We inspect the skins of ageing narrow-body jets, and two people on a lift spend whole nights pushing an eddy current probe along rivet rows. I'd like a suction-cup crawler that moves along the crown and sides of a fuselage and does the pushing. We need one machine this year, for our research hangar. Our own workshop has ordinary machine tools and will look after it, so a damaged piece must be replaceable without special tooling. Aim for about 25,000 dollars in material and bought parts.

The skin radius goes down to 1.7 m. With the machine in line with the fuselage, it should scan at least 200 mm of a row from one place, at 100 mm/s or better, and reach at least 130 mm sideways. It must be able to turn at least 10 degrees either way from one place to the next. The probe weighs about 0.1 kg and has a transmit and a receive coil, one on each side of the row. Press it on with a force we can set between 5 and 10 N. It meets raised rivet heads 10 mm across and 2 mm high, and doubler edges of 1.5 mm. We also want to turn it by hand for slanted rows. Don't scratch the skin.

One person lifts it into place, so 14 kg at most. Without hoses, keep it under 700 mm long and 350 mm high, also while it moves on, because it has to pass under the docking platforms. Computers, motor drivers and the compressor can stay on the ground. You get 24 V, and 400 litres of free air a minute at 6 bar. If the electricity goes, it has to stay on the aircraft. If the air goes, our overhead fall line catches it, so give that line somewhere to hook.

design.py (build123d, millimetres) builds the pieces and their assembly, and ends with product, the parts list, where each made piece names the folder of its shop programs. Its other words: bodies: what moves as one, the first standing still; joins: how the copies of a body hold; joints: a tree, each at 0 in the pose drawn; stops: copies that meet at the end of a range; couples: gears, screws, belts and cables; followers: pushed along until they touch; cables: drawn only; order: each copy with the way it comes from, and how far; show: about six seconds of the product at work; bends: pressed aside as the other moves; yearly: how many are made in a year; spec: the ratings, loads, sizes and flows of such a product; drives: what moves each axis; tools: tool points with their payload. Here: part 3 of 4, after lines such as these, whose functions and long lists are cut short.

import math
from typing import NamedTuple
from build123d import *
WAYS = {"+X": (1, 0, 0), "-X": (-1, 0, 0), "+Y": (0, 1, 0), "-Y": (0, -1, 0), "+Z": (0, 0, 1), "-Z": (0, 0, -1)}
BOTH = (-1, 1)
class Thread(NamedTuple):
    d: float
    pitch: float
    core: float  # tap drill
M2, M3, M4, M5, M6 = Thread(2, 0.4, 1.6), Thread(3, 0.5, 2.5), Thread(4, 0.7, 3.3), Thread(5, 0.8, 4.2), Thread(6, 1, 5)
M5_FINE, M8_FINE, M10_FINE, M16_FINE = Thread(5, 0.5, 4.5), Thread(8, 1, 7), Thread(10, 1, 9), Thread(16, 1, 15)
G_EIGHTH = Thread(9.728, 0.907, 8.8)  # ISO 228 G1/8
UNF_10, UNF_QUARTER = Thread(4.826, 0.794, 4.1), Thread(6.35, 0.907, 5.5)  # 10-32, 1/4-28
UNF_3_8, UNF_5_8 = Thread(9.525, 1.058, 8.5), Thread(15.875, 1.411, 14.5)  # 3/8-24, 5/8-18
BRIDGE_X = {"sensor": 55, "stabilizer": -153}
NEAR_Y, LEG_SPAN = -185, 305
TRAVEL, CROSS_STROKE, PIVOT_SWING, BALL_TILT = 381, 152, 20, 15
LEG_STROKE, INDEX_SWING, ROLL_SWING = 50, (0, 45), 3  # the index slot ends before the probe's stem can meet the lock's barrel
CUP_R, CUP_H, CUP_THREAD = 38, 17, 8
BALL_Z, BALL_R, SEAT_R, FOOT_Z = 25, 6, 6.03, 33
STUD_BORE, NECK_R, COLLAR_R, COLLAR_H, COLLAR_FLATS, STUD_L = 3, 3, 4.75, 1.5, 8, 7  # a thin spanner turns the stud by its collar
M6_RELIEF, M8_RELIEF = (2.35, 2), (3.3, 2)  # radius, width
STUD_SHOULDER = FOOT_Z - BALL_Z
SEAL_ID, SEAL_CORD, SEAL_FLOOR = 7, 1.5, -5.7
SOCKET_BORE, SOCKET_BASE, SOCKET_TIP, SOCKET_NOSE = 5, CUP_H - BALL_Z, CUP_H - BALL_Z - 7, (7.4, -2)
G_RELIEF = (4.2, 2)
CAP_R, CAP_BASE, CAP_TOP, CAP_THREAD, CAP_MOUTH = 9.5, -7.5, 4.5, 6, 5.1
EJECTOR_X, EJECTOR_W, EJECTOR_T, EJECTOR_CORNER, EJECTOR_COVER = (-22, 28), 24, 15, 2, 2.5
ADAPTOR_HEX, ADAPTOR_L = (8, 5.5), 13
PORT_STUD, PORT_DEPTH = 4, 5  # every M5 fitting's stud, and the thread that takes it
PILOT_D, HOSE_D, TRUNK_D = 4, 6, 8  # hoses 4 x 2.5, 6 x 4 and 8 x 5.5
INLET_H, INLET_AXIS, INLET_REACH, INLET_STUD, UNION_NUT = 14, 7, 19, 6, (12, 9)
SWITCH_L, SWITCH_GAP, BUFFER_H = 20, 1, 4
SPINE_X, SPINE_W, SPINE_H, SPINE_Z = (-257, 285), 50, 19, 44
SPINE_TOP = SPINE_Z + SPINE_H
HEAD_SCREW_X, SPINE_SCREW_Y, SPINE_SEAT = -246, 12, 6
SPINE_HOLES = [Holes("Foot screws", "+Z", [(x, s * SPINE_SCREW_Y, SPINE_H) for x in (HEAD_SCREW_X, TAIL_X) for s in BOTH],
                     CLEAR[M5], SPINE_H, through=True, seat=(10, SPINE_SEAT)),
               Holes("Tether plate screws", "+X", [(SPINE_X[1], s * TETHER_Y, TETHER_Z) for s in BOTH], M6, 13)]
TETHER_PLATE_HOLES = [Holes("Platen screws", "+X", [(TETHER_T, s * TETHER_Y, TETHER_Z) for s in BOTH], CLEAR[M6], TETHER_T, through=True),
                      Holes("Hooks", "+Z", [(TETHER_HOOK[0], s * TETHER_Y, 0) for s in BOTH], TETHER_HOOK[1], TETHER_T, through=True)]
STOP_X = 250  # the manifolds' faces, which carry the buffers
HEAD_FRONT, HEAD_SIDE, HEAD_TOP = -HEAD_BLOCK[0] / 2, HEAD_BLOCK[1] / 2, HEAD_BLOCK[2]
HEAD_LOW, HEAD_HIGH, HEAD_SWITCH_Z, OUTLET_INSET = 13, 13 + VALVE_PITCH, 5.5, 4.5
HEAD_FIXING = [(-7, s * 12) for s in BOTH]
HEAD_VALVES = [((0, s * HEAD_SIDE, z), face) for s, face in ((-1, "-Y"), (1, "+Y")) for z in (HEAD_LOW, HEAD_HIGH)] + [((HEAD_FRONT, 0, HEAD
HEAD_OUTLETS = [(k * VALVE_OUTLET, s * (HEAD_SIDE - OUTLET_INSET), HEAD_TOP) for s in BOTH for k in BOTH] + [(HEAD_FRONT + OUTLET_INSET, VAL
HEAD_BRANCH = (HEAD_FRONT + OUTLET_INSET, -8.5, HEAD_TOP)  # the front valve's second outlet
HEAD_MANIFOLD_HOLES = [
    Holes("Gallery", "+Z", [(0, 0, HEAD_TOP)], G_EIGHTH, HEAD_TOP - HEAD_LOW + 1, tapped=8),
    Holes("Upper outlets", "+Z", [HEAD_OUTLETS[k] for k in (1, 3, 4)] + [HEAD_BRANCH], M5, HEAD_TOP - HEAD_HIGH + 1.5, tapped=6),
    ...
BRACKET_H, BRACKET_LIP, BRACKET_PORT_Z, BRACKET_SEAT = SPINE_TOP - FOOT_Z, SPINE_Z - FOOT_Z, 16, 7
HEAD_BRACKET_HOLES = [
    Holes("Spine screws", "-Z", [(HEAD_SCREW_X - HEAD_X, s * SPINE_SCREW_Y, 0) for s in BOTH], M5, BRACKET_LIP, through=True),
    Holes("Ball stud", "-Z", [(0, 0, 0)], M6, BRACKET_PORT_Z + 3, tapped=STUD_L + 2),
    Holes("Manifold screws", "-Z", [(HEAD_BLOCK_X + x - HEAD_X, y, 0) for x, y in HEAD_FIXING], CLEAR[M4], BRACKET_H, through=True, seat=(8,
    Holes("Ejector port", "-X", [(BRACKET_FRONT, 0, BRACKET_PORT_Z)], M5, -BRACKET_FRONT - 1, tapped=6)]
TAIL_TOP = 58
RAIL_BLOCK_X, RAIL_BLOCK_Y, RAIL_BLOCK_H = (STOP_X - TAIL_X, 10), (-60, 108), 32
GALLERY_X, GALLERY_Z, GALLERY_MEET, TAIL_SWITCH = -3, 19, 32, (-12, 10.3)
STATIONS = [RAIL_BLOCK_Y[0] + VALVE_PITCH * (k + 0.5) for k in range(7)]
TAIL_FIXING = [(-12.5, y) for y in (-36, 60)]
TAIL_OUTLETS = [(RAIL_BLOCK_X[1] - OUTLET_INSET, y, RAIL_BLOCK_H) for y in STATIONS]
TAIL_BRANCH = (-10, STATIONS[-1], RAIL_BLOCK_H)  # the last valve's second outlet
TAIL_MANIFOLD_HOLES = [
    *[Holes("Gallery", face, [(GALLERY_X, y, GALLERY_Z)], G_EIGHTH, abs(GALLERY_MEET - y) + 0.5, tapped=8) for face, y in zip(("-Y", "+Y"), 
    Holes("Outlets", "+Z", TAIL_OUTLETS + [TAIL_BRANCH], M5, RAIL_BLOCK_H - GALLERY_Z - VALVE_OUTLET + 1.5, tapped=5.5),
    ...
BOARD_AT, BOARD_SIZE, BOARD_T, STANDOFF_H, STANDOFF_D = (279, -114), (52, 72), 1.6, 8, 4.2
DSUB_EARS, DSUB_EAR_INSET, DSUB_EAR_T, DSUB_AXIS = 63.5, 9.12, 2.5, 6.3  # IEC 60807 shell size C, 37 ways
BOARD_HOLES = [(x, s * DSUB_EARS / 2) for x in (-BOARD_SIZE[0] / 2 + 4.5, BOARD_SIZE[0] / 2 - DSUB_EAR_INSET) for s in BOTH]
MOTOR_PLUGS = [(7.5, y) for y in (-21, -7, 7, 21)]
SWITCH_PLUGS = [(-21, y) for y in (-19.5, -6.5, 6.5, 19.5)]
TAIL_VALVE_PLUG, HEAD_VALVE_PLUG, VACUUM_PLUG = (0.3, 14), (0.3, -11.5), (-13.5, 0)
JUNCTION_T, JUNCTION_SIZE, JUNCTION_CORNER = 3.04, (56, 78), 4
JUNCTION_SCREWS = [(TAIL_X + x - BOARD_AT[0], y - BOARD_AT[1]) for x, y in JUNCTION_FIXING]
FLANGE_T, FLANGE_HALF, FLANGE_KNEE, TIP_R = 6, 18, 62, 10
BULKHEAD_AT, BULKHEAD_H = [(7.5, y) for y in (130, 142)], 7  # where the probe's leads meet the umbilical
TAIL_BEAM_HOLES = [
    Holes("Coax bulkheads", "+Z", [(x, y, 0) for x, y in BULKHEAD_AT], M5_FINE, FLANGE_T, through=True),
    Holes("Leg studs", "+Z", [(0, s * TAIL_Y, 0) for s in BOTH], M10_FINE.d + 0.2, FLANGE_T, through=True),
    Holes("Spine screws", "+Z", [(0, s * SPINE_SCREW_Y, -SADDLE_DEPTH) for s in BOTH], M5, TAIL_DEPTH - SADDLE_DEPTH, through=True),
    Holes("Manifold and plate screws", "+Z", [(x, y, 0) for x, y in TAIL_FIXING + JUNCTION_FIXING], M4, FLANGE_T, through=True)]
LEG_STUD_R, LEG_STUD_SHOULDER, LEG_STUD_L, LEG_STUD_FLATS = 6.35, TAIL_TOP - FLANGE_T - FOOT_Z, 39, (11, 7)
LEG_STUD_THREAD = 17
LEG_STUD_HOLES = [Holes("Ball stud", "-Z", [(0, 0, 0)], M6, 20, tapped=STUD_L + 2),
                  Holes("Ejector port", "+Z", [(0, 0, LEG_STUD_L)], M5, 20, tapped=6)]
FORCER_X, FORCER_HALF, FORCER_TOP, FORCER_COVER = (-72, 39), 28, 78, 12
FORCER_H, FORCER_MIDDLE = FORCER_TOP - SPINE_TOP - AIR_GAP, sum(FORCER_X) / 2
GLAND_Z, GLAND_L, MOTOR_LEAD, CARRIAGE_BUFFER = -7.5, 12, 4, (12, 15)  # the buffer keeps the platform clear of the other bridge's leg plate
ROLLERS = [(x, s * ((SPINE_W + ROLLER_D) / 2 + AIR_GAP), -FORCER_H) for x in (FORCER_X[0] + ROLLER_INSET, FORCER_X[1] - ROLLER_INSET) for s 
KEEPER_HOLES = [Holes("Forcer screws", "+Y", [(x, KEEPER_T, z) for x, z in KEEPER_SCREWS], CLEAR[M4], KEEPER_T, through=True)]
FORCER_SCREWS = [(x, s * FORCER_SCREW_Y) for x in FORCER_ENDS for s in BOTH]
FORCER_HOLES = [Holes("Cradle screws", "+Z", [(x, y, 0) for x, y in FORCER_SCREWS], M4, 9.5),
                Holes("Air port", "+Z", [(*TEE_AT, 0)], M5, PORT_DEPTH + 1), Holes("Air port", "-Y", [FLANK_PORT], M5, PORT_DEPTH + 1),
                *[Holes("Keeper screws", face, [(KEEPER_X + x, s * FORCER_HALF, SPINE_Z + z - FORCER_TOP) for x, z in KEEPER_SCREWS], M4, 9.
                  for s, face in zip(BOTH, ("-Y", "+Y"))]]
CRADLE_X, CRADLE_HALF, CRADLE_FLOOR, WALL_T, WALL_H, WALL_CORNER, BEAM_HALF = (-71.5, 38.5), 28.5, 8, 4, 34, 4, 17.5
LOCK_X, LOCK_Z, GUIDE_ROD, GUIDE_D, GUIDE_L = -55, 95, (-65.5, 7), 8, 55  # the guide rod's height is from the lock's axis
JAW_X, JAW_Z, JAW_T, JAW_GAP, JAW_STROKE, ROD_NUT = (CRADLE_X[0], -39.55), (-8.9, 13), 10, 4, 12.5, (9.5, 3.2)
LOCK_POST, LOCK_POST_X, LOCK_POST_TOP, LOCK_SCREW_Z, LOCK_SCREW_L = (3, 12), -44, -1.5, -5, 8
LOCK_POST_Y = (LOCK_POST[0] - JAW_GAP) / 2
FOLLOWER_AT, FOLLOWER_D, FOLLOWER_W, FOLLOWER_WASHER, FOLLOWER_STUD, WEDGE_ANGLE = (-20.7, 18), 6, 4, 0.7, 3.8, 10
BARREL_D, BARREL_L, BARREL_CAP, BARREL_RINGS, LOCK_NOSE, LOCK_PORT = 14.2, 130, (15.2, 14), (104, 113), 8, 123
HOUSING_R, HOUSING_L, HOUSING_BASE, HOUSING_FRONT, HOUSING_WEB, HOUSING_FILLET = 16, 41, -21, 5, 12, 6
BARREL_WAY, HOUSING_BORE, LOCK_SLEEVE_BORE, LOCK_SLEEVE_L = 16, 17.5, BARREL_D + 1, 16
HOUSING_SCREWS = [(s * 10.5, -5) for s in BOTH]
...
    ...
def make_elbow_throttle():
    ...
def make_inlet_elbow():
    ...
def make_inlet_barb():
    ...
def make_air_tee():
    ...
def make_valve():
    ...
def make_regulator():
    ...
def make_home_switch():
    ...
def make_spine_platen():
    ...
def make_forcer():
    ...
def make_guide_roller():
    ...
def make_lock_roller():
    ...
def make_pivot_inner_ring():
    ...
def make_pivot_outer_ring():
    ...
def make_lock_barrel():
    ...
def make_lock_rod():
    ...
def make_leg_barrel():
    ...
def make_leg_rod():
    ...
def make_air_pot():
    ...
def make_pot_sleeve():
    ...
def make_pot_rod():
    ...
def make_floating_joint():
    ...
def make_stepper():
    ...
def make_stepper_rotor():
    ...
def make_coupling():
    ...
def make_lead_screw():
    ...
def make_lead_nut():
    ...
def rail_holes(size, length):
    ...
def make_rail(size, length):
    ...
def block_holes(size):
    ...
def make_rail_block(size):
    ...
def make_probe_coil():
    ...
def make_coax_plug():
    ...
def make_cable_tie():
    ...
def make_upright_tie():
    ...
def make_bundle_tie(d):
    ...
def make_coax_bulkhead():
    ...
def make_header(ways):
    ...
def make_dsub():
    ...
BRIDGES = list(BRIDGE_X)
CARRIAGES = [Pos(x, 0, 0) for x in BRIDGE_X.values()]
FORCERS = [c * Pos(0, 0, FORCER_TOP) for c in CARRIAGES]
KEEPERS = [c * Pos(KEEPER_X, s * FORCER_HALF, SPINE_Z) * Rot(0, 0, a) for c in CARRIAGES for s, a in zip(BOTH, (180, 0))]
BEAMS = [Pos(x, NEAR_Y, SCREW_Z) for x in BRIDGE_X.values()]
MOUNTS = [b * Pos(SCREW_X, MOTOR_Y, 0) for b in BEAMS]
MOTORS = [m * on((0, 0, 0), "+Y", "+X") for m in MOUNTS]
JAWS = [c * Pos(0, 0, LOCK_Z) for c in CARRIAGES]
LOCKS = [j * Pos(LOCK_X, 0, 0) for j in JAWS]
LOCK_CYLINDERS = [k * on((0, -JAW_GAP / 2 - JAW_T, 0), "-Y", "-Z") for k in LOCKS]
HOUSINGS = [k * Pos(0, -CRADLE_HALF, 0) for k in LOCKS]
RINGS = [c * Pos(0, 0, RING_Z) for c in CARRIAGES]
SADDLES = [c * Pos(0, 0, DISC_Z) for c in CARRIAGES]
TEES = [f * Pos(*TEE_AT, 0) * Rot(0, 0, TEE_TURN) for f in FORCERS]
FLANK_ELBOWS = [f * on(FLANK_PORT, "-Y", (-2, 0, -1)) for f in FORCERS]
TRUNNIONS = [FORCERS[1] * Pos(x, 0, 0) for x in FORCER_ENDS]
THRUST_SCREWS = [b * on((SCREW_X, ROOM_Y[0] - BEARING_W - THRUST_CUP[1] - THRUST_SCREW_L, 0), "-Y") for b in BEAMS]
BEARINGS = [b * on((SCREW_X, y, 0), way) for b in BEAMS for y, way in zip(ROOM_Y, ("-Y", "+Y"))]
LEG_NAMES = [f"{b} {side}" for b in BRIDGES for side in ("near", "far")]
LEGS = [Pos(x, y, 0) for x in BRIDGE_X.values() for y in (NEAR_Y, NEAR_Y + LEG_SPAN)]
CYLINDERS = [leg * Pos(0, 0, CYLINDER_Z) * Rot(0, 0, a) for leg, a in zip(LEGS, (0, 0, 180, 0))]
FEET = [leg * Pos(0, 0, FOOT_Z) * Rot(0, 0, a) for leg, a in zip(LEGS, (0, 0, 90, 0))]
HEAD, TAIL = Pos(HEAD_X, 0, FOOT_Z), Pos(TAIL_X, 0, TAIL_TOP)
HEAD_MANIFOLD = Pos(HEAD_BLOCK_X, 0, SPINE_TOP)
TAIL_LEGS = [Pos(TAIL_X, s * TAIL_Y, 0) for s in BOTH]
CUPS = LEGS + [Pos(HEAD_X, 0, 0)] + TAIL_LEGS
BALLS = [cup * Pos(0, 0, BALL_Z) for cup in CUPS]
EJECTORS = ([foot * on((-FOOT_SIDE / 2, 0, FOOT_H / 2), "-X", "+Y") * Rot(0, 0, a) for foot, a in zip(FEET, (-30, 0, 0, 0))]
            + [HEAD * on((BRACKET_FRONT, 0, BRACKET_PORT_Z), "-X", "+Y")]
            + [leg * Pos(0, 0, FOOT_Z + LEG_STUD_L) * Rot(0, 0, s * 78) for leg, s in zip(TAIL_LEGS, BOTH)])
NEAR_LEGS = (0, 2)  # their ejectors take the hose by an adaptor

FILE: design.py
EJECTOR_INLETS = [e * on((EJECTOR_X[0], 0, EJECTOR_T / 2), "-X", way)
                  for e, way in zip(EJECTORS, ((0, -0.6, 0.8), (0, -0.8, 0.6), "-Y", (0, -0.8, 0.6), "-Y", "+Z", "+Z"))]
EJECTOR_ELBOWS = [inlet * Pos(0, 0, ADAPTOR_L * (k in NEAR_LEGS)) for k, inlet in enumerate(EJECTOR_INLETS)]
NOSE_PORTS = [c * on((HEAD_D / 2 - 0.8, 0, LEG_PORT_Z), "+X", "+Z") for c in CYLINDERS]
TOP_PORTS = [c * Pos(0, 0, LEG_L) for c in CYLINDERS]
LOCK_BARBS = [c * on((BARREL_D / 2 - 0.4, 0, LOCK_PORT), "+X") for c in LOCK_CYLINDERS]
VALVES = [TAIL * on((RAIL_BLOCK_X[1], y, GALLERY_Z), "+X") for y in STATIONS] + [HEAD_MANIFOLD * on(*v) for v in HEAD_VALVES]
# Outlets. Tail: probe down, probe up, sensor lock, sensor legs out, sensor bearings, sensor cups, tail cups.
#   Head: stabilizer lock, legs out, bearings, cups, head cup. Then the branches of the tail cups' and the head cup's valves: sensor and stabilizer legs in.
OUTLETS = ([TAIL * on(p, "+Z", "-X") for p in TAIL_OUTLETS] + [HEAD_MANIFOLD * on(p, "+Z", "+Y" if p[1] > 0 else "-Y") for p in HEAD_OUTLETS]
           + [TAIL * on(TAIL_BRANCH, "+Z", "-Y"), HEAD_MANIFOLD * on(HEAD_BRANCH, "+Z", "-X")])
PROBE_OUTLETS, LOCK_OUTLETS, BEARING_OUTLETS, LEG_OUTLETS, TWIN_OUTLETS, HEAD_CUP_OUTLET = (0, 1), (2, 7), (4, 9), (3, 12, 8, 13), (5, 6, 10), 11
CUP_VALVES, LEG_VALVES = (*TWIN_OUTLETS, HEAD_CUP_OUTLET), LEG_OUTLETS[::2]
PILOT_VALVES = PROBE_OUTLETS + LOCK_OUTLETS
INLETS = [TAIL * on((GALLERY_X, y, GALLERY_Z), face, way) for y, face, way in zip(RAIL_BLOCK_Y, ("-Y", "+Y"), ("+X", "+Z"))]
HEAD_INLET = HEAD_MANIFOLD * Pos(0, 0, HEAD_TOP)
SWITCHES = ([TAIL * on((RAIL_BLOCK_X[0] - BUFFER_H + SWITCH_GAP, *TAIL_SWITCH), "+X"), HEAD_MANIFOLD * on((BUFFER_H - SWITCH_GAP - HEAD_FRONT, 0, HEAD_SWITCH_Z), "-X")]
            + [b * Pos(*BEAM_SWITCH, RAIL12["block"][1] / 2 + SWITCH_GAP) for b in BEAMS])
SWITCH_NUTS = ([b * Pos(*BEAM_SWITCH, BEAM_Z[1]) for b in BEAMS]
               + [TAIL * on((RAIL_BLOCK_X[0], *TAIL_SWITCH), "-X", "+Y"), HEAD_MANIFOLD * on((-HEAD_FRONT, 0, HEAD_SWITCH_Z), "+X", "+Y")])
JUNCTION = Pos(*BOARD_AT, TAIL_TOP)
BOARD_FACE = JUNCTION * Pos(0, 0, STANDOFF_H + BOARD_T)
PLATFORM, PROBE = LEGS[0] * Pos(0, 0, CYLINDER_Z), LEGS[0] * Pos(0, PROBE_Y, 0)
POT_BARB, POT_ELBOW = PROBE * Pos(0, 0, POT_TOP + POT_PLATE_T), PROBE * on((POT_PORT_X, 0, POT_TOP - POT_L), "-Z", "+X")
BULKHEADS = [TAIL * Pos(x, y, BULKHEAD_H - COIL_L) for x, y in BULKHEAD_AT]
COILS = [PROBE * Pos(0, s * COIL_Y, COIL_Z) for s in BOTH]
# Where hoses and leads run together, and which way
TAIL_BUNDLE, HEAD_BUNDLE, TRUNK, BRIDGE_BUNDLE = [[Plane(point, x_dir=across, z_dir=way).location for point, way in run] for across, run in (
    (WAYS["+Y"], [((255, 20, 215), (-1, 0, 3)), ((205, 10, 285), (-3, 0, 2))]),
    (WAYS["+Y"], [((-259, 0, 240), (1, 0, 5)), ((-230, 0, 298), (1, 0, 1))]),
    (WAYS["+Y"], [((70, 0, 335), (-8, 0, 1)), ((-60, 0, 350), (-1, 0, 0)), ((-180, 0, 332), (-3, 0, -1))]),
    (WAYS["+X"], [((14, 36, 126), (0, 1, 0)), ((0, 110, 142), (0, 8, 1)), ((0, 190, 138), (0, 3, -1))]))]

SCREWS = {"Tether screw": ("ISO4762", M6, 20), "Spine screw": ("ISO4762", M5, 20), "Head manifold screw": ("ISO4762", M4, 30), "Tail manifold screw": ("ISO4762", M4, 40),
          "Junction plate screw": ("ISO7380", M4, 8), "Board screw": ("ISO7380", M3, 8), "Keeper screw": ("ISO7380", M4, 12), "Cradle screw": ("ISO10642", M4, 16),
          "Trunnion screw": ("ISO7380", M4, 12), "Lock housing screw": ("ISO4762", M3, 45), "Ring screw": ("ISO4762", M3, 10), "Hub screw": ("ISO7380", M3, 8),
          "Saddle screw": ("ISO7380", M3, 16), "Rail screw": ("ISO7380", M4, 8), "Motor screw": ("ISO4762", M3, 16),
          "Bridge screw": ("ISO7380", M4, 12), "Leg plate screw": ("ISO10642", M4, 16), "Plate tongue screw": ("ISO10642", M3, 8), "Index screw": ("ISO4762", M4, 10),
          "Upright screw": ("ISO7380", M3, 8), "Guide bracket screw": ("ISO10642", M3, 10), "Probe guide screw": ("ISO4762", M2, 6), "Pinch screw": ("ISO4762", M2, 20)}
WASHER_T = 0.8

if __name__ == "__main__":
    screw = {name: make_screw(*size) for name, size in SCREWS.items()}
    cup, socket, cap, seal, ball_stud, ejector = make_suction_cup(), make_ball_socket(), make_ball_cap(), make_seal(), make_ball_stud(), make_ejector()
    barb, twin_barb, elbow, inlet_elbow, valve, switch = make_barb(PILOT_D), make_twin_barb(HOSE_D), make_elbow(PILOT_D), make_inlet_elbow(), make_valve(), make_home_switch()
    ejector_elbow, adaptor, probe_regulator, leg_twin_barb = make_elbow(HOSE_D), make_adaptor(), make_regulator(), make_twin_barb(PILOT_D)
    top_throttle, nose_throttle, lock_sleeve, lock_roller = make_straight_throttle(), make_elbow_throttle(), make_lock_sleeve(), make_lock_roller()
    leg_stud, leg_nut, buffer, standoff = make_leg_stud(), make_nut(10, 16, 5), make_buffer(10, BUFFER_H), make_ring(3, STANDOFF_D, STANDOFF_H)
    motor_plug, switch_plug, thin_nut = make_header(4), make_header(3), make_nut(5, 8, 2.5)
    forcer, roller, keeper = make_forcer(), make_guide_roller(), make_keeper()
    trunnion, roll_pin, pad, thrust_cup = make_trunnion_block(), make_dowel(*ROLL_PIN), make_buffer(*PAD), make_thrust_cup()
    lock_screw, thrust_screw = make_set_screw(M3, LOCK_SCREW_L), make_set_screw(M5, THRUST_SCREW_L)
    set_screw, bulkhead, upright_tie, nose_nut = make_set_screw(M3, SET_SCREW_L), make_coax_bulkhead(), make_upright_tie(), make_nut(UNF_5_8.d, *NOSE_NUT)
    barrel_jaw, rod_jaw, lock_housing = make_barrel_clamp(), make_rod_clamp(), make_lock_housing()
    lock_barrel, lock_rod, rod_nut, air_tee = make_lock_barrel(), make_lock_rod(), make_nut(UNF_10.d, *ROD_NUT), make_air_tee()
    post, guide_rod, small_dowel, dowel = make_dowel(*LOCK_POST), make_dowel(GUIDE_D, GUIDE_L), make_dowel(*SMALL_DOWEL), make_dowel(*DOWEL)
    pivot_outer, pivot_inner, saddle, beam, end_block = make_pivot_outer_ring(), make_pivot_inner_ring(), make_pivot_saddle(), make_bridge_beam(), make_end_block()
    rail, block, lead_screw, lead_nut, coupling = make_rail(RAIL12, RAIL_L), make_rail_block(RAIL12), make_lead_screw(), make_lead_nut(), make_coupling()
    inner_ring, outer_ring = make_ring(JOURNAL_D, 6.9, BEARING_W), make_ring(7, BEARING_D, BEARING_W)
    motor_housing, stepper, rotor, leg_bracket, leg_plate = make_motor_housing(), make_stepper(), make_stepper_rotor(), make_leg_bracket(), make_leg_plate()
    leg_barrel, leg_rod, coupler, foot = make_leg_barrel(), make_leg_rod(), make_rod_coupler(), make_foot_block()
    tie, coil, coax_plug = make_cable_tie(), make_probe_coil(), make_coax_plug()
    tail_tie, head_tie, bridge_tie, trunk_tie = map(make_bundle_tie, BUNDLE_D)
    assembly = Compound(children=[
        Pos(0, 0, SPINE_Z) * make_spine_platen(),  # Spine platen-1
        Pos(SPINE_X[1], 0, SPINE_Z) * make_tether_plate(),  # Tether plate-1
        *[Pos(SPINE_X[1], 0, SPINE_Z) * on(p, "+X") * screw["Tether screw"] for p in TETHER_PLATE_HOLES[0].at],  # Tether screw
        TAIL * make_tail_beam(),  # Tail beam-1
        HEAD * make_head_bracket(),  # Head bracket-1
        *[Pos(x, y, SPINE_TOP - SPINE_SEAT) * screw["Spine screw"] for x, y, _ in SPINE_HOLES[0].at],  # Spine screw
        HEAD_MANIFOLD * make_head_manifold(),  # Head manifold-1
        *[HEAD_MANIFOLD * on((x, y, BRACKET_SEAT - BRACKET_H), "-Z") * screw["Head manifold screw"] for x, y in HEAD_FIXING],  # Head manifold screw
        TAIL * make_tail_manifold(),  # Tail manifold-1
        *[TAIL * Pos(x, y, RAIL_BLOCK_H) * screw["Tail manifold screw"] for x, y in TAIL_FIXING],  # Tail manifold screw
        *[on((end * STOP_X, s * 19, SPINE_TOP + 12), face) * buffer for end, face in ((1, "+X"), (-1, "-X")) for s in BOTH],  # Buffer
        *[VALVES[k] * valve for k in PILOT_VALVES],  # Solenoid valve
        *[VALVES[k] * valve for k in CUP_VALVES],  # Cup valve
        *[VALVES[k] * valve for k in BEARING_OUTLETS],  # Bearing valve
        *[VALVES[k] * valve for k in LEG_VALVES],  # Leg valve
        *[OUTLETS[k] * probe_regulator for k in PROBE_OUTLETS],  # Probe regulator
        *[OUTLETS[k] * leg_twin_barb for k in LEG_OUTLETS],  # Leg twin barb
        OUTLETS[HEAD_CUP_OUTLET] * make_barb(HOSE_D),  # Head cup barb-1
        *[OUTLETS[k] * twin_barb for k in TWIN_OUTLETS],  # Twin barb
        *[OUTLETS[k] * barb for k in LOCK_OUTLETS + BEARING_OUTLETS],  # Manifold barb
        *[place * inlet_elbow for place in INLETS],  # Inlet elbow
        HEAD_INLET * make_inlet_barb(),  # Inlet barb-1
        *[place * switch for place in SWITCHES],  # Home switch
        *[leg * Pos(0, 0, FOOT_Z) * leg_stud for leg in TAIL_LEGS],  # Leg stud
        *[leg * Pos(0, 0, TAIL_TOP) * leg_nut for leg in TAIL_LEGS],  # Leg stud nut
        JUNCTION * make_junction_plate(),  # Junction plate-1
        *[JUNCTION * Pos(x, y, JUNCTION_T) * screw["Junction plate screw"] for x, y in JUNCTION_SCREWS],  # Junction plate screw
        *[JUNCTION * Pos(x, y, 0) * standoff for x, y in BOARD_HOLES],  # Standoff
        JUNCTION * Pos(0, 0, STANDOFF_H) * make_junction_board(),  # Junction board-1
        BOARD_FACE * Pos(BOARD_SIZE[0] / 2, 0, 0) * make_dsub(),  # Umbilical socket-1
        *[BOARD_FACE * Pos(x, y, DSUB_EAR_T * (x > 0)) * screw["Board screw"] for x, y in BOARD_HOLES],  # Board screw
        *[BOARD_FACE * Pos(x, y, 0) * motor_plug for x, y in MOTOR_PLUGS],  # Motor plug
        *[BOARD_FACE * Pos(x, y, 0) * switch_plug for x, y in SWITCH_PLUGS],  # Switch plug
        BOARD_FACE * Pos(*TAIL_VALVE_PLUG, 0) * make_header(9),  # Tail valve plug-1
        BOARD_FACE * Pos(*HEAD_VALVE_PLUG, 0) * make_header(7),  # Head valve plug-1
        BOARD_FACE * Pos(*VACUUM_PLUG, 0) * make_header(2 * len(CUPS)),  # Vacuum plug-1
        *[place * cup for place in CUPS],  # Suction cup
        *[place * socket for place in BALLS],  # Ball socket
        *[place * Pos(0, 0, SEAL_FLOOR + SEAL_CORD / 2) * seal for place in BALLS],  # Ball seal
        *[place * cap for place in BALLS],  # Ball cap
        *[place * ball_stud for place in BALLS],  # Ball stud
        *[place * ejector for place in EJECTORS],  # Ejector
        *[EJECTOR_INLETS[k] * adaptor for k in NEAR_LEGS],  # Ejector adaptor
        *[place * ejector_elbow for place in EJECTOR_ELBOWS],  # Ejector elbow
        *[place * forcer for place in FORCERS],  # Forcer
        *[f * Pos(p) * roller for f in FORCERS for p in ROLLERS],  # Guide roller
        FORCERS[1] * on((FORCER_X[1], 0, -FORCER_H / 2), "-X") * make_buffer(*CARRIAGE_BUFFER),  # Carriage buffer-1
        *[place * keeper for place in KEEPERS],  # Keeper
        *[k * on(p, "+Y") * screw["Keeper screw"] for k in KEEPERS for p in KEEPER_HOLES[0].at],  # Keeper screw
        FORCERS[0] * make_cradle(),  # Cradle-1
        *[FORCERS[0] * Pos(x, y, CRADLE_FLOOR) * screw["Cradle screw"] for x, y in FORCER_SCREWS],  # Cradle screw
        FORCERS[1] * make_rocking_cradle(),  # Rocking cradle-1
        *[FORCERS[1] * on((x - s * ROLL_PIN_IN, 0, ROLL_Z), way) * roll_pin for x, s, way in zip(ROCKING_X, BOTH, ("-X", "+X"))],  # Trunnion pin
        *[FORCERS[1] * Pos(x, y, PAD[1] - PAD_SQUEEZE) * pad for x, y in PAD_AT],  # Centring pad
        *[place * trunnion for place in TRUNNIONS],  # Trunnion block
        *[FORCERS[1] * Pos(x, y, TRUNNION[2] - TRUNNION_SEAT[1]) * screw["Trunnion screw"] for x, y in FORCER_SCREWS],  # Trunnion screw
        *[place * air_tee for place in TEES],  # Air tee
        *[place * elbow for place in FLANK_ELBOWS],  # Forcer elbow
        *[j * on((LOCK_POST_X, LOCK_POST_Y, LOCK_POST_TOP), "-Z") * post for j in JAWS],  # Lock post
        *[j * on((GUIDE_ROD[0], -GUIDE_L / 2, GUIDE_ROD[1]), "+Y") * guide_rod for j in JAWS],  # Jaw guide rod
        *[place * barrel_jaw for place in JAWS],  # Barrel clamp
        *[place * rod_jaw for place in JAWS],  # Rod clamp
        *[j * on((LOCK_POST_X, LOCK_POST_Y + LOCK_POST[0] / 2 + LOCK_SCREW_L, LOCK_SCREW_Z), "+Y") * lock_screw for j in JAWS],  # Lock screw
        *[k * on((0, JAW_GAP / 2, 0), "-Y", "+X") * rod_nut for k in LOCKS],  # Lock rod nut
        *[place * lock_housing for place in HOUSINGS],  # Lock housing
        *[h * on((0, LOCK_SLEEVE_L - HOUSING_L, 0), "-Y", "+X") * lock_sleeve for h in HOUSINGS],  # Lock sleeve
        *[h * on((x, -HOUSING_L, z), "-Y") * screw["Lock housing screw"] for h in HOUSINGS for x, z in HOUSING_SCREWS],  # Lock housing screw
        *[place * lock_barrel for place in LOCK_CYLINDERS],  # Lock cylinder
        *[place * lock_rod for place in LOCK_CYLINDERS],  # Lock piston rod
        *[place * barb for place in LOCK_BARBS],  # Lock barb
        *[place * pivot_outer for place in RINGS],  # Pivot outer ring
        *[place * pivot_inner for place in RINGS],  # Pivot inner ring
        *[r * Pos(x, y, RING_H - RING_SEAT[1]) * screw["Ring screw"] for r in RINGS for x, y in RING_SCREWS],  # Ring screw
        *[place * saddle for place in SADDLES],  # Pivot saddle
        *[s * Pos(x, y, HUB_GRIP) * screw["Hub screw"] for s in SADDLES for x, y in HUB_SCREWS],  # Hub screw
        *[s * Pos(place) * lock_roller for s in SADDLES for place in FOLLOWERS],  # Lock roller
        *[c * on((CHANNEL_X[0], BLOCK_Y, SCREW_Z), "+X", "+Y") * block for c in CARRIAGES],  # Bridge rail block
        *[c * on((UPRIGHT_X[1], y, SCREW_Z + z), "+X") * screw["Saddle screw"] for c in CARRIAGES for y, z in BLOCK_SCREWS],  # Saddle screw
        *[c * on((SCREW_X, UPRIGHT_Y[0], SCREW_Z), "-Y", "+Z") * lead_nut for c in CARRIAGES],  # Lead nut
        *[place * beam for place in BEAMS],  # Bridge beam
        *[b * on((CHANNEL_X[0], RAIL_Y, 0), "+X", "+Y") * rail for b in BEAMS],  # Bridge rail
        *[b * on((0.5 - BEAM_HALF, y, z), "+X") * small_dowel for b in BEAMS for y, z in DATUM_PINS],  # Datum pin
        *[b * on((WALL_SEAT[1] - BEAM_HALF, y, 0), "-X") * screw["Rail screw"] for b in BEAMS for y in RAIL_SCREWS],  # Rail screw
        *[place * thin_nut for place in SWITCH_NUTS],  # Home switch nut
        *[b * on((SCREW_X, ROOM_Y[0], 0), "+Y", "+X") * lead_screw for b in BEAMS],  # Lead screw
        *[place * inner_ring for place in BEARINGS],  # Bearing inner ring
        *[place * outer_ring for place in BEARINGS],  # Bearing outer ring
        *[b * Pos(0, ROOM_Y[0], 0) * end_block for b in BEAMS],  # End block
        *[place * Pos(0, 0, BEARING_W) * thrust_cup for place in BEARINGS[::2]],  # Thrust cup
        *[place * thrust_screw for place in THRUST_SCREWS],  # Thrust screw
        *[b * on((SCREW_X, BEAM_Y[0], 0), "-Y") * thin_nut for b in BEAMS],  # Thrust nut
        *[place * motor_housing for place in MOUNTS],  # Motor housing
        *[place * coupling for place in MOTORS],  # Coupling
        *[m * on((0, flat + SET_SCREW_L, z), "+Y") * set_screw for m in MOTORS for z, flat in SET_SCREWS],  # Set screw
        *[place * stepper for place in MOTORS],  # Stepper motor
        *[place * rotor for place in MOTORS],  # Stepper rotor
        *[m * on((x, MOUNT_SEAT - MOUNT_L, z), "-Y") * screw["Motor screw"] for m in MOUNTS for x, z in MOTOR_SCREWS],  # Motor screw
        *[place * leg_bracket for place in MOUNTS],  # Leg bracket
        *[place * screw["Bridge screw"] for b, m in zip(BEAMS, MOUNTS) for place in
          [b * Pos(x, FAR_SCREW_Y, BEAM_Z[1]) for x in FAR_SCREW_X] + [b * on((WALL_SEAT[1] - BEAM_HALF, y, z), "-X") for y, z in NEAR_SIDE_SCREWS + FAR_SIDE_SCREWS]
          + [m * Pos(x, y, STRAP_TOP) for x, y in STRAP_SCREWS]],  # Bridge screw
        *[m * on((x, y, STRAP_TOP), "-Z") * dowel for m in MOUNTS for x, y in STRAP_DOWELS],  # Bridge dowel
        *[b * Pos(0, 0, BEAM_Z[1]) * leg_plate for b in BEAMS],  # Leg plate
        *[b * Pos(x, NEAR_SCREW_Y, BEAM_Z[1] + PLATE_T) * screw["Leg plate screw"] for b in BEAMS for x in ROOF_SCREW_X],  # Leg plate screw
        *[b * Pos(x, PLATE_SCREW_Y, BEAM_Z[1] + PLATE_T) * screw["Plate tongue screw"] for b in BEAMS for x in ROOF_SCREW_X],  # Plate tongue screw
        *[b * Pos(x, PLATE_DOWEL_Y, CHANNEL_TOP + 0.5) * small_dowel for b in BEAMS for x in ROOF_SCREW_X],  # Plate dowel
        *[b * on((0, 0, BEAM_Z[1]), "-Z", "+X") * nose_nut for b in BEAMS],  # Nose nut
        *[place * leg_barrel for place in CYLINDERS],  # Leg cylinder
        *[place * leg_rod for place in CYLINDERS],  # Leg piston rod
        *[place * nose_throttle for place in NOSE_PORTS],  # Nose flow control
        *[place * top_throttle for place in TOP_PORTS],  # Top flow control
        *[c * Pos(0, 0, z - CYLINDER_Z) * tie for c, heights in zip(CYLINDERS, TIE_Z) for z in heights],  # Cable tie
        *[place * tail_tie for place in TAIL_BUNDLE],  # Tail bundle tie
        *[place * head_tie for place in HEAD_BUNDLE],  # Head bundle tie
        *[place * trunk_tie for place in TRUNK[1:]],  # Trunk tie
        *[b * place * bridge_tie for b in BEAMS for place in BRIDGE_BUNDLE[1:]],  # Bridge bundle tie
        *[place * Pos(0, 0, FOOT_H) * coupler for place in FEET],  # Rod coupler
        *[place * foot for place in FEET],  # Foot block
        PLATFORM * make_sensor_platform(),  # Sensor platform-1
        PLATFORM * make_platform_hub(),  # Platform hub-1
        PLATFORM * Pos(0, -INDEX_R, PLATFORM_T) * make_ring(4.3, 9, WASHER_T),  # Index washer-1
        PLATFORM * Pos(0, -INDEX_R, PLATFORM_T + WASHER_T) * screw["Index screw"],  # Index screw-1
        PLATFORM * Pos(0, POST_Y, PLATFORM_T) * make_pot_upright(),  # Pot upright-1
        PROBE * Pos(0, 0, POT_TOP) * make_pot_plate(),  # Pot plate-1
        *[LEGS[0] * Pos(0, POST_Y, z) * upright_tie for z in UPRIGHT_TIE_Z],  # Upright tie
        *[LEGS[0] * on((s * POST_SCREW_X, POST_Y, z), face) * screw["Upright screw"]
          for z, face in ((CYLINDER_Z, "-Z"), (POT_TOP + POT_PLATE_T, "+Z")) for s in BOTH],  # Upright screw
        PROBE * Pos(0, 0, POT_TOP) * make_air_pot(),  # Air pot-1
        PROBE * Pos(0, 0, POT_TOP) * make_pot_rod(),  # Air pot rod-1
        PROBE * Pos(0, 0, POT_TOP - POT_L) * make_pot_sleeve(),  # Air pot sleeve-1
        POT_BARB * barb,  # Pot barb-1
        POT_ELBOW * elbow,  # Pot elbow-1
        PROBE * Pos(0, 0, CYLINDER_Z) * make_guide_bracket(),  # Guide bracket-1
        *[PROBE * Pos(x, y, PLATFORM_TOP) * screw["Guide bracket screw"] for x, y in HANGER_SCREWS],  # Guide bracket screw
        PROBE * on((STEM_SIDE / 2, 0, PROBE_BLOCK_Z), "+X", "+Z") * make_rail_block(RAIL7),  # Probe rail block-1
        PROBE * on((STEM_SIDE / 2, 0, PROBE_RAIL_Z), "+X", "+Z") * make_rail(RAIL7, PROBE_RAIL_L),  # Probe rail-1
        *[PROBE * on(p, "+X") * screw["Probe guide screw"] for p in [(HANGER_X + HANGER_T, y, z) for y, z in PROBE_BLOCK_SCREWS]
          + [(STEM_SIDE / 2 + RAIL7["height"] - RAIL7["seat"][1], 0, z) for z in PROBE_RAIL_SCREWS]],  # Probe guide screw
        PROBE * Pos(0, 0, STEM_Z) * make_probe_stem(),  # Probe stem-1
        PROBE * Pos(0, 0, STEM_Z + STEM_L) * make_floating_joint(),  # Floating joint-1
        PROBE * Pos(0, 0, STEM_Z + STEM_L + JOINT_L) * make_nut(4, 7, 3.2),  # Stem nut-1
        PROBE * on((0, 0, STEM_Z), "-Z", "+Y") * make_nut(5, 8, 2.7),  # Link nut-1
        PROBE * Pos(0, 0, ROCKER_Z) * make_probe_link(),  # Probe link-1
        PROBE * on((-HOLDER[0] / 2 - ROCKER_HEAD[2], 0, ROCKER_Z), "+X") * make_rocker_pin(),  # Rocker pin-1
        PROBE * make_probe_holder(),  # Probe holder-1

        *[PROBE * on(p, "+X") * screw["Pinch screw"] for p in HOLDER_HOLES[-1].at],  # Pinch screw
        *[place * coil for place in COILS],  # Probe coil
        *[place * Pos(0, 0, COIL_L) * coax_plug for place in COILS + BULKHEADS],  # Coax plug
        *[place * bulkhead for place in BULKHEADS],  # Coax bulkhead
    ])

# ---- The product

def copies(name, first=1, count=1):
    return [f"{name}-{k}" for k in range(first, first + count)]


def share(k, *names):
    """The copies that belong to bridge, leg or cup k; (name, n) where each has n of them."""
    return [c for name in names for c in (copies(name[0], k * name[1] + 1, name[1]) if isinstance(name, tuple) else copies(name, k + 1))]


def tapped(holes):
    """The threads of these holes; in a counterbored hole the thread begins at the counterbore's floor."""
    return [thread(False, row.size, Vector(p) - Vector(WAYS[row.face]) * sunk, sunk - (row.tapped or row.depth), row.face)
            for row in holes if isinstance(row.size, Thread) for sunk in [row.seat[1] if row.seat else 0] for p in row.at]


def made(name, material, finish, holes=(), *threads):
    return {name: {"folder": name.lower().replace(" ", "_"), "material": material, "finish": finish, "threads": [*tapped(holes), *threads]}}


def unit(name, what, finish, material, grams, *threads, **more):
    return {name: {"bought": what, "finish": finish, "material": material, "grams": grams, "threads": list(threads), **more}}


def thread(male, size, start, length, way="+Z"):
    return {"male": male, "d": size.d, "pitch": size.pitch, "from": list(start), "to": list(Vector(start) + Vector(WAYS[way]) * length)}


def spot(place, *point):
    return [round(v, 2) for v in (place * Pos(*point or (0, 0, 0))).position]


def put(names, way=None, travel=30, **more):
    names = [names] if isinstance(names, str) else names
    return {"put": names, **({"from": list(WAYS.get(way, way)), "travel": travel} if way else {}), **more}


def fit(name, place, travel=20):
    """Puts a fitting in along its own axis."""
    return put(name, tuple(round(v, 4) for v in Plane(place).z_dir), travel)


ALUMINIUM, STAINLESS, STEEL, BRASS = "aluminium 6061-T6", "stainless steel 303", "free-cutting steel 11SMnPb30", "brass C360"
JAW_STEEL = "alloy steel 42CrMo4"  # as sold, about 30 HRC: a roller presses a wedge with 780 MPa
BLACK, NICKEL = "black anodise", "nickel"
BRIGHT_SCREWS = ("Rail screw", "Bridge screw", "Leg plate screw", "Plate tongue screw")
ORIGIN = (0, 0, 0)
STUD = thread(True, M5, ORIGIN, PORT_STUD, "-Z")
INLET_THREAD = thread(True, G_EIGHTH, ORIGIN, INLET_STUD, "-Z")
LINEAR_MOTOR = "linear stepper motor on air bearings: two laminated forcers with guide rollers, 65 N, 2 A, 801 N attraction, on a hard-chromed platen 542 x 50 x 19, drilled to order"
PIVOT_BEARING = "crossed-roller ring RU28, 10 x 52 x 8, sealed, 2.4 kN and 33 N m static"
LEG_CYLINDER = "double-acting air cylinder, 19 bore x 50 stroke, stop tube, PTFE bush and wear band, extended 7.94 rod of C45, quenched, tempered and hard-chromed, 5/8-18 nose, M5 ports, 7 bar"
LOCK_CYLINDER = "single-acting air cylinder, 12.7 bore x 25 stroke, long barrel with a heavy return spring to order (48 to 63 N), 3/8-24 nose, 7 bar"
AIR_POT = "air pot: double-acting glass and graphite air cylinder, 16 bore x 38 stroke"
STEPPER = "stepper motor NEMA 17 x 32, 0.28 N m, 1.3 A, short shaft"
SCREW_SET = "lead screw 6.35 x 2.54 lead with floating anti-backlash nut, ends and nut machined to order"
GUIDE_12, GUIDE_7 = "profile rail MGN12, tapped M4, with block MGN12H, 36 N m static", "profile rail MGN7 with block MGN7H"

pieces = {
    **made("Tail beam", ALUMINIUM, "aluminium", TAIL_BEAM_HOLES),
    **made("Head bracket", ALUMINIUM, "aluminium", HEAD_BRACKET_HOLES),
    **made("Tether plate", "stainless steel 304", "stainless steel"),
    **made("Head manifold", ALUMINIUM, BLACK, HEAD_MANIFOLD_HOLES),
    **made("Tail manifold", ALUMINIUM, BLACK, TAIL_MANIFOLD_HOLES),
    **made("Leg stud", STAINLESS, "stainless steel", LEG_STUD_HOLES, thread(True, M10_FINE, (0, 0, LEG_STUD_L), LEG_STUD_THREAD, "-Z")),
    **made("Junction plate", ALUMINIUM, "aluminium"),
    **made("Junction board", "FR4", "green plastic"),
    **made("Ball stud", STAINLESS, "stainless steel", (), thread(True, M6, (0, 0, STUD_SHOULDER + STUD_L), STUD_L - M6_RELIEF[1], "-Z")),
    **made("Ball socket", ALUMINIUM, BLACK, (), thread(True, M16_FINE, (0, 0, SOCKET_BASE), SOCKET_NOSE[1] - SOCKET_BASE),
           thread(True, G_EIGHTH, (0, 0, SOCKET_TIP), SOCKET_BASE - G_RELIEF[1] - SOCKET_TIP)),
    **made("Ball cap", ALUMINIUM, BLACK, (), thread(False, M16_FINE, (0, 0, CAP_BASE), CAP_THREAD)),
    **made("Foot block", ALUMINIUM, "aluminium", FOOT_HOLES),
    **made("Rod coupler", STAINLESS, "stainless steel", COUPLER_HOLES, thread(True, M8_FINE, (0, 0, -STUD_L), STUD_L - M8_RELIEF[1])),
    **made("Keeper", ALUMINIUM, BLACK),
    **made("Cradle", ALUMINIUM, "aluminium", CRADLE_HOLES),
    **made("Rocking cradle", ALUMINIUM, "aluminium", ROCKING_CRADLE_HOLES),
    **made("Trunnion block", BRASS, "brass"),
    **made("Barrel clamp", JAW_STEEL, NICKEL, BARREL_JAW_HOLES),
    **made("Rod clamp", JAW_STEEL, NICKEL, ROD_JAW_HOLES),
    **made("Lock housing", ALUMINIUM, "aluminium", LOCK_HOUSING_HOLES),
    **made("Lock sleeve", BRASS, "brass"),
    **made("Pivot saddle", ALUMINIUM, "aluminium", SADDLE_HOLES),
    **made("Bridge beam", ALUMINIUM, "aluminium", BEAM_HOLES),
    **made("End block", ALUMINIUM, "aluminium", END_BLOCK_HOLES),
    **made("Thrust cup", STEEL, "blackened steel"),
    **made("Motor housing", ALUMINIUM, "aluminium", MOTOR_HOUSING_HOLES),
    **made("Leg bracket", ALUMINIUM, "aluminium", LEG_BRACKET_HOLES),
    **made("Leg plate", ALUMINIUM, "aluminium", LEG_PLATE_HOLES),
    **made("Sensor platform", ALUMINIUM, "aluminium"),
    **made("Platform hub", ALUMINIUM, "aluminium"),
    **made("Pot upright", ALUMINIUM, "aluminium", POT_UPRIGHT_HOLES),
    **made("Pot plate", ALUMINIUM, "aluminium", POT_PLATE_HOLES),
    **made("Guide bracket", ALUMINIUM, "aluminium", GUIDE_BRACKET_HOLES),
    **made("Probe stem", ALUMINIUM, "aluminium", STEM_HOLES),
    **made("Probe link", STEEL, "blackened steel", (), thread(True, M5, (0, 0, LINK_L), LINK_THREAD, "-Z")),
    **made("Probe holder", "acetal (POM)", "#e8e4d8 plastic", HOLDER_HOLES),
    **{name: {"bought": f"{kind} M{size.d}x{length}" + " with thread-lock patch" * (name != "Index screw"), **({"finish": "zinc steel"} if name in BRIGHT_SCREWS else {})}
       for name, (kind, size, length) in SCREWS.items()},
    **{name: {"bought": what} for name, what in {
        **{name: f"FOOT {d}x{height}" for name, (d, height) in {"Carriage buffer": CARRIAGE_BUFFER, "Centring pad": PAD}.items()},
        "Set screw": f"ISO4026 M3x{SET_SCREW_L} with thread-lock patch", "Lock screw": f"ISO4026 M3x{LOCK_SCREW_L} with thread-lock patch",
        "Thrust screw": f"ISO4026 M5x{THRUST_SCREW_L}", "Thrust nut": "ISO4035 M5",
        "Leg stud nut": "ISO4035 M10x1", "Home switch nut": "ISO4035 M5x0.5", "Stem nut": "ISO4032 M4", "Link nut": "ISO4035 M5", "Index washer": "ISO7089 M4",
        "Standoff": f"STANDOFF M3x{STANDOFF_H}", "Ball seal": f"ORING {SEAL_ID}x{SEAL_CORD}", "Bearing inner ring": "BEARING 624", "Bearing outer ring": "BEARING 624",
        **{name: f"ISO2338 {d}x{length}" for name, (d, length) in {
            "Lock post": LOCK_POST, "Jaw guide rod": (GUIDE_D, GUIDE_L), "Trunnion pin": ROLL_PIN, "Datum pin": SMALL_DOWEL, "Plate dowel": SMALL_DOWEL,
            "Bridge dowel": DOWEL}.items()}}.items()},
    # The buffers are hard, so that a forcer that overruns stops short of the home switch
    **unit("Buffer", f"self-adhesive rubber buffer 10 x {BUFFER_H}, 90 Shore A", "black rubber", "rubber NBR", 0.3),
    **unit("Rocker pin", f"round-head pin {ROCKER_PIN[0]} m6 x {ROCKER_PIN[1]}", "stainless steel", STAINLESS, 2),
    **unit("Lock roller", "miniature needle cam follower 6 x 4, M3 stud, 480 N static", "steel", "bearing steel 100Cr6", 1.2, thread(True, M3, ORIGIN, FOLLOWER_STUD, "-Z")),
    **unit("Spine platen", LINEAR_MOTOR, "steel", "mild steel S235", 4000, *tapped(SPINE_HOLES)),
    **unit("Forcer", LINEAR_MOTOR, BLACK, ALUMINIUM, 520, *tapped(FORCER_HOLES)),
    **unit("Guide roller", LINEAR_MOTOR, "stainless steel", "stainless steel 420", 2),
    **unit("Pivot outer ring", PIVOT_BEARING, "steel", "bearing steel 100Cr6", 88),
    **unit("Pivot inner ring", PIVOT_BEARING, "steel", "bearing steel 100Cr6", 32, *tapped(INNER_RING_HOLES)),
    **unit("Suction cup", "suction cup 76 mm, silicone on a G1/8 fitting, 196 N pull, 108 N shear", "black rubber", "silicone", 55, thread(False, G_EIGHTH, (0, 0, CUP_H), CUP_THREAD, "-Z")),
    **unit("Ejector", "vacuum ejector with adjustable vacuum switch (make contact, 24 V), on a captive hollow screw M5, 0.53 l/s at 5 bar, 714 mm Hg",
           "black plastic", "PA6-GF30", 42, STUD, thread(False, M5, (EJECTOR_X[0], 0, EJECTOR_T / 2), PORT_DEPTH + 1, "+X")),
    **unit("Solenoid valve", "3-way normally closed solenoid valve 24 V 0.7 W, 0.2 l/s, manifold mount, 7 bar", NICKEL, BRASS, 45, STUD),
    **unit("Cup valve", "3-way normally open solenoid valve 24 V 2.5 W, 2 l/s, manifold mount, 7 bar", NICKEL, BRASS, 45, STUD),
    **{k: v for name in ("Bearing valve", "Leg valve")
       for k, v in unit(name, "3-way normally closed solenoid valve 24 V 2.5 W, 2 l/s, manifold mount, 7 bar", NICKEL, BRASS, 45, STUD).items()},
    **unit("Probe regulator", "miniature air regulator M5 with free return flow, 0 to 1 bar, swivel hose barb", NICKEL, BRASS, 25, STUD),
    **unit("Top flow control", "meter-out flow control M5, straight, needle with lock nut, for 4 mm hose", NICKEL, BRASS, 7, STUD),
    **unit("Nose flow control", "meter-out flow control M5, swivel elbow, needle with lock nut, for 4 mm hose", NICKEL, BRASS, 6, STUD),
    **unit("Leg twin barb", "swivel Y barb M5 for 4 mm hose", NICKEL, BRASS, 4, STUD),
    **{k: v for name in ("Manifold barb", "Lock barb", "Pot barb") for k, v in unit(name, "barb M5 for 4 mm hose", NICKEL, BRASS, 2, STUD).items()},
    **{k: v for name in ("Forcer elbow", "Pot elbow") for k, v in unit(name, "swivel elbow M5 for 4 mm hose", NICKEL, BRASS, 4, STUD).items()},
    **unit("Ejector adaptor", "hexagon extension M5 male to M5 female", NICKEL, BRASS, 4, STUD, thread(False, M5, (0, 0, ADAPTOR_L), PORT_DEPTH + 1, "-Z")),
    **unit("Ejector elbow", "swivel elbow M5 for 6 mm hose", NICKEL, BRASS, 4, STUD),
    **unit("Head cup barb", "barb M5 for 6 mm hose", NICKEL, BRASS, 2, STUD),
    **unit("Twin barb", "swivel Y barb M5 for 6 mm hose", NICKEL, BRASS, 5, STUD),
    **unit("Inlet elbow", "swivel elbow G1/8 with union nut for 8 mm hose", NICKEL, BRASS, 19, INLET_THREAD),
    **unit("Inlet barb", "straight fitting G1/8 with union nut for 8 mm hose", NICKEL, BRASS, 12, INLET_THREAD),
    **unit("Air tee", "two-barb tee fitting on a long M5 stem", NICKEL, BRASS, 24, STUD),
    **unit("Home switch", "inductive proximity home switch M5 x 0.5, 1.5 mm range on all metals, 24 V, NPN", "stainless steel", STAINLESS, 3, thread(True, M5_FINE, ORIGIN, SWITCH_L - 4)),
    **unit("Umbilical socket", "D-sub 37 right-angle connector with screw locks, 5 A a pin", "zinc steel", "PBT-GF30", 20),
    **unit("Motor plug", "JST XH 4-way header with plug, 3 A", "white plastic", "PA6", 1),
    **unit("Switch plug", "JST XH 3-way header with plug, 3 A", "white plastic", "PA6", 1),
    **unit("Tail valve plug", "JST XH 9-way header with plug, 3 A", "white plastic", "PA6", 2),
    **unit("Head valve plug", "JST XH 7-way header with plug, 3 A", "white plastic", "PA6", 1.5),
    **unit("Vacuum plug", "JST XH 14-way header with plug, 3 A", "white plastic", "PA6", 3),
    **unit("Coax bulkhead", "miniature coaxial bulkhead coupler M5 x 0.5", NICKEL, BRASS, 3, thread(True, M5_FINE, (0, 0, COIL_L - BULKHEAD_H), FLANGE_T + 5, "-Z")),
    **unit("Lock cylinder", LOCK_CYLINDER, "stainless steel", "stainless steel 304", 55, thread(True, UNF_3_8, ORIGIN, LOCK_NOSE, "-Z"),
           thread(False, M5, (BARREL_D / 2 - 0.4, 0, LOCK_PORT), PORT_DEPTH + 1, "-X")),
    **unit("Lock piston rod", LOCK_CYLINDER, "stainless steel", STAINLESS, 22, thread(True, UNF_10, (0, 0, 0.5 - 2 * JAW_T - JAW_GAP), JAW_T + ROD_NUT[1] + 2)),
    **unit("Lock rod nut", "jam nut 10-32 UNF", "stainless steel", STAINLESS, 1, thread(False, UNF_10, ORIGIN, ROD_NUT[1])),
    **unit("Leg cylinder", LEG_CYLINDER, "stainless steel", "stainless steel 304", 125, thread(True, UNF_5_8, ORIGIN, LEG_NOSE, "-Z"),
           thread(False, M5, (0, 0, LEG_L), PORT_DEPTH + 1, "-Z"), thread(False, M5, (HEAD_D / 2 - 0.8, 0, LEG_PORT_Z), PORT_DEPTH + 0.5, "-X")),
    **unit("Leg piston rod", LEG_CYLINDER, "chrome", "steel C45", 60, thread(True, UNF_QUARTER, (0, 0, ROD_SHOULDER - ROD_THREAD), ROD_THREAD)),
    **unit("Nose nut", "cylinder mounting nut 5/8-18 UNF", "stainless steel", STAINLESS, 13, thread(False, UNF_5_8, ORIGIN, NOSE_NUT[1])),
    **unit("Air pot", AIR_POT, "aluminium", ALUMINIUM, 35, thread(True, M10_FINE, ORIGIN, POT_PLATE_T), thread(False, M5, (0, 0, POT_PLATE_T), PORT_DEPTH + 1, "-Z"),
           thread(False, M5, (POT_PORT_X, 0, -POT_L), PORT_DEPTH + 1)),
    **unit("Air pot rod", AIR_POT, "stainless steel", STAINLESS, 12, thread(True, M4, (0, 0, POT_ROD_END), 13)),
    **unit("Floating joint", "floating joint M4 for a cylinder rod, 0.5 offset, 5 degrees", "stainless steel", STAINLESS, 5,
           thread(True, M4, ORIGIN, JOINT_STUD, "-Z"), thread(False, M4, (0, 0, JOINT_L), JOINT_STUD + 1.5, "-Z")),
    **unit("Air pot sleeve", "heat-shrink guard sleeve 25 mm", "black rubber", "rubber", 3),
    **unit("Stepper motor", STEPPER, "black paint", "mild steel S235", 170, *[thread(False, M3, (x, y, 0), 5) for x, y in MOTOR_SCREWS]),
    **unit("Stepper rotor", STEPPER, "steel", "steel C45", 55),
    **unit("Coupling", "beam coupling 14 x 14, bores 4 and 5", "aluminium", "aluminium 7075-T6", 5,
           *[thread(False, M3, (0, COUPLING_D / 2, z), COUPLING_D / 2 - flat - 0.4, "-Y") for z, flat in SET_SCREWS]),
    **unit("Lead screw", SCREW_SET, "stainless steel", STAINLESS, 45),
    **unit("Lead nut", SCREW_SET, "black plastic", "acetal (POM)", 2, thread(True, M10_FINE, ORIGIN, NUT_THREAD, "-Z")),
    **{k: v for name, what, size, length, grams in (("Bridge", GUIDE_12, RAIL12, RAIL_L, (127, 54)), ("Probe", GUIDE_7, RAIL7, PROBE_RAIL_L, (15, 15))) for k, v in {
        **unit(f"{name} rail", what, "steel", "stainless steel 420", grams[0], *tapped(rail_holes(size, length))),
        **unit(f"{name} rail block", what, "steel", "stainless steel 420", grams[1], *[thread(False, size["screw"], p, size["deep"], "-Z") for p in block_holes(size)])}.items()},
    **unit("Probe coil", "eddy current coil on a ferrite core, potted in an M8 x 1 shell with coaxial socket", "stainless steel", STAINLESS, 4,
           thread(True, M8_FINE, ORIGIN, HOLDER[2] - COIL_Z)),
    **unit("Coax plug", "miniature coaxial plug with boot", "black plastic", BRASS, 1.5),
    **{k: v for name in ("Cable tie", "Upright tie", "Tail bundle tie", "Head bundle tie", "Trunk tie", "Bridge bundle tie")
       for k, v in unit(name, "cable tie 2.5 mm", "white plastic", "PA6", 0.3, flexible=True).items()},
}

BOARD_PLUGS = ["Umbilical socket-1", "Tail valve plug-1", "Head valve plug-1", "Vacuum plug-1", *copies("Motor plug", 1, 4), *copies("Switch plug", 1, 4)]
CRADLES, CRADLE_BODIES = ["Cradle-1", "Rocking cradle-1"], ["sensor carriage", "stabilizer cradle"]
bodies = {"spine": ["Spine platen-1"]}
joins = [*[[f"Buffer-{k}", "Tail manifold-1" if k < 3 else "Head manifold-1", "glue"] for k in range(1, 5)],
         *[[c, "Junction plate-1", "press"] for c in copies("Standoff", 1, 4)],
         *[[c, "Junction board-1", "solder"] for c in BOARD_PLUGS],
         *[[c, "Rocking cradle-1", "press"] for c in copies("Trunnion pin", 1, 2)], *[[c, "Rocking cradle-1", "glue"] for c in copies("Centring pad", 1, 2)],
         ["Carriage buffer-1", "Forcer-2", "glue"], *[[c, "Probe holder-1", "clamp"] for c in copies("Probe coil", 1, 2)],
         ["Platform hub-1", "Sensor platform-1", "glue"], ["Rocker pin-1", "Probe link-1", "press"],
         ["Air pot sleeve-1", "Air pot-1", "press"],  # shrunk on by heat
         # The coaxial plugs push on, and a spring ring inside each holds it
         *[[plug, c, "press"] for plug, c in zip(copies("Coax plug", 1, 4), copies("Probe coil", 1, 2) + copies("Coax bulkhead", 1, 2))],
         *[[c, "Pot upright-1", "tie"] for c in copies("Upright tie", 1, 2)]]
joints, stops, couples, followers, drives = [], [], [], [], []
X, Y, Z = [1, 0, 0], [0, 1, 0], [0, 0, 1]
APART = BRIDGE_X["sensor"] + FORCER_X[0] - BRIDGE_X["stabilizer"] - FORCER_X[1] - CARRIAGE_BUFFER[1]

for k, b in enumerate(BRIDGES):
    n, x, cradle = k + 1, BRIDGE_X[b], CRADLE_BODIES[k]
    bodies[f"{b} carriage"] = share(k, "Forcer", ("Guide roller", 4), ("Keeper", 2), ("Keeper screw", 4), "Air tee", "Forcer elbow")
    bodies[cradle] = [*bodies.get(cradle, []), CRADLES[k],
                      *share(k, "Lock post", "Jaw guide rod", "Lock housing", "Lock sleeve", ("Lock housing screw", 2), "Pivot outer ring", ("Ring screw", 6))]
    bodies[f"{b} barrel clamp"] = share(k, "Barrel clamp", "Lock cylinder", "Lock barb")
    bodies[f"{b} rod clamp"] = share(k, "Rod clamp", "Lock screw", "Lock piston rod", "Lock rod nut")
    bodies[f"{b} saddle"] = share(k, "Pivot saddle", "Pivot inner ring", ("Hub screw", 4), ("Lock roller", 2), "Bridge rail block", ("Saddle screw", 4), "Lead nut")
    bodies[f"{b} bridge"] = [f"Home switch-{n + 2}", *share(
        k, "Bridge beam", "Bridge rail", ("Rail screw", RAIL_HOLES), ("Datum pin", 2), "Home switch nut", ("Bearing outer ring", 2), "End block", "Thrust cup",
        "Thrust screw", "Thrust nut", "Motor housing", "Stepper motor", ("Motor screw", 4), "Leg bracket", ("Bridge screw", 9), ("Bridge dowel", 2), "Leg plate",
        ("Leg plate screw", 2), ("Plate tongue screw", 2), ("Plate dowel", 2), "Nose nut", ("Leg cylinder", 2), ("Nose flow control", 2), ("Top flow control", 2),
        ("Cable tie", 4), ("Bridge bundle tie", 2))]
    bodies[f"{b} screw"] = share(k, "Lead screw", ("Bearing inner ring", 2), "Coupling", ("Set screw", 2), "Stepper rotor")
    joins += [[f"Lock post-{n}", CRADLES[k], "press"], [f"Jaw guide rod-{n}", CRADLES[k], "press"], [f"Lock sleeve-{n}", f"Lock housing-{n}", "glue"],
              *[[c, f"{seat}-{n}", "press"] for pin, seat in (("Datum pin", "Bridge beam"), ("Bridge dowel", "Leg bracket"), ("Plate dowel", "Leg plate")) for c in share(k, (pin, 2))],
              [f"Bearing outer ring-{2 * n}", f"Motor housing-{n}", "press"]]
    to_tail = STOP_X - BUFFER_H - FORCER_X[1] - x
    inward = BLOCK_Y - NEAR_Y - ROOM_Y[0] - RAIL12["block"][0] / 2
    # The travel is the whole platen's, and each bridge limits the other: they meet on the carriage buffer 126 apart, which leaves a stride of 255
    # The sensor bridge scans to the tail's buffers, but plants its cups no nearer than 18 to them, where they clear the tail cups.
    # A platform that is indexed toward the tail shortens that scan. The controller is told the index, homes the cross slide first, where the probe passes
    #   outside the tail beam's tip, and further in ends the travel before the probe meets the tail beam or its cup.
    # Toward the head the cradle's nose stops the pivot before the near leg meets the lock's barrel; the whole swing is free at cross -18 to 3, where the beam is notched.
    # The board lets a lock open only while its bridge's legs are out, with the ejector under the barrel. The bridges then stand on the skin, and the
    #   two lead screws' counts give the angle. When the cups let go, the lock's spring swings the bridge home before the legs have risen.
    joints += [
        {"name": f"{b} travel", "type": "slide", "on": "spine", "moves": f"{b} carriage", "at": [x, 0, SPINE_TOP], "axis": X, "range": [to_tail - TRAVEL, to_tail]},
        {"name": f"{b} lock barrel", "type": "slide", "on": cradle, "moves": f"{b} barrel clamp", "at": spot(LOCKS[k]), "axis": [0, -1, 0], "range": [0, JAW_STROKE]},
        {"name": f"{b} lock", "type": "slide", "on": f"{b} barrel clamp", "moves": f"{b} rod clamp", "at": spot(LOCKS[k]), "axis": Y, "range": [0, 2 * JAW_STROKE]},
        {"name": f"{b} pivot", "type": "hinge", "on": cradle, "moves": f"{b} saddle", "at": spot(SADDLES[k]), "axis": Z, "range": [-PIVOT_SWING, PIVOT_SWING],
         "after": {f"{b} lock": 2 * JAW_STROKE}, "holds_by": [f"Rod clamp-{n}", f"Lock roller-{2 * n - 1}"]},
        {"name": f"{b} cross", "type": "slide", "on": f"{b} saddle", "moves": f"{b} bridge", "at": [x, 0, SCREW_Z], "axis": Y, "range": [inward - CROSS_STROKE, inward]},
        {"name": f"{b} screw", "type": "hinge", "on": f"{b} bridge", "moves": f"{b} screw", "at": spot(MOTORS[k]), "axis": Y}]
    stops += [{"joint": f"{b} travel", "at": to_tail - k * TRAVEL, "between": [f"Forcer-{n}", ("Buffer-1", "Buffer-3")[k]]},
              {"joint": f"{b} travel", "at": BOTH[k] * APART, "between": ["Forcer-1", "Carriage buffer-1"]},
              {"joint": f"{b} cross", "at": inward, "between": [f"End block-{n}", f"Bridge rail block-{n}"]},
              {"joint": f"{b} cross", "at": inward - CROSS_STROKE, "between": [f"Motor housing-{n}", f"Bridge rail block-{n}"]},
              *[{"joint": f"{b} pivot", "at": s * PIVOT_SWING, "between": [f"Bridge beam-{n}", CRADLES[k]]} for s in BOTH],
              {"joint": f"{b} lock", "at": 0, "between": [f"Lock screw-{n}", f"Lock post-{n}"]},
              {"joint": f"{b} lock", "at": 2 * JAW_STROKE, "between": [f"Rod clamp-{n}", CRADLES[k]]}]
    # The barrel floats, so the air first drives it back to the cradle's wall, and then the rod's clamp leaves the post. The return spring is inside it
    followers += [{"joint": f"{b} lock barrel", "between": [f"Lock screw-{n}", f"Lock post-{n}"], "toward": 1}]
    couples += [{"follows": f"{b} screw", "drive": f"{b} cross", "ratio": 360 / SCREW_LEAD, "between": [f"Lead screw-{n}", f"Lead nut-{n}"], "unit": True}]
    drives += [{"joint": f"{b} travel", "by": ["Spine platen-1", f"Forcer-{n}"], "rated": 45, "peak": 65, "speed": 150},
               {"joint": f"{b} cross", "by": [f"Stepper motor-{n}", f"Stepper rotor-{n}"], "rated": 150, "peak": 250, "speed": 25},
               {"joint": f"{b} lock", "by": [f"Lock cylinder-{n}", f"Lock piston rod-{n}"], "rated": 48, "peak": 63, "speed": 50}]  # the spring, shut and open; 6 bar gives 76 N
bodies["sensor carriage"] += copies("Cradle screw", 1, 4)
bodies["stabilizer carriage"] += ["Carriage buffer-1", *copies("Trunnion block", 1, 2), *copies("Trunnion screw", 1, 4)]
bodies["stabilizer cradle"] += [*copies("Trunnion pin", 1, 2), *copies("Centring pad", 1, 2)]
joints += [{"name": "stabilizer roll", "type": "hinge", "on": "stabilizer carriage", "moves": "stabilizer cradle", "at": spot(FORCERS[1], FORCER_MIDDLE, 0, ROLL_Z), "axis": X,
            "range": [-ROLL_SWING, ROLL_SWING], "after": {f"{leg} leg": 15 for leg in LEG_NAMES[2:]}, "holds_by": ["Centring pad-1", "Forcer-2"]}]
stops += [{"joint": "stabilizer roll", "at": s * ROLL_SWING, "between": ["Rocking cradle-1", "Forcer-2"]} for s in BOTH]
bends = [[c, "Forcer-2"] for c in copies("Centring pad", 1, 2)]
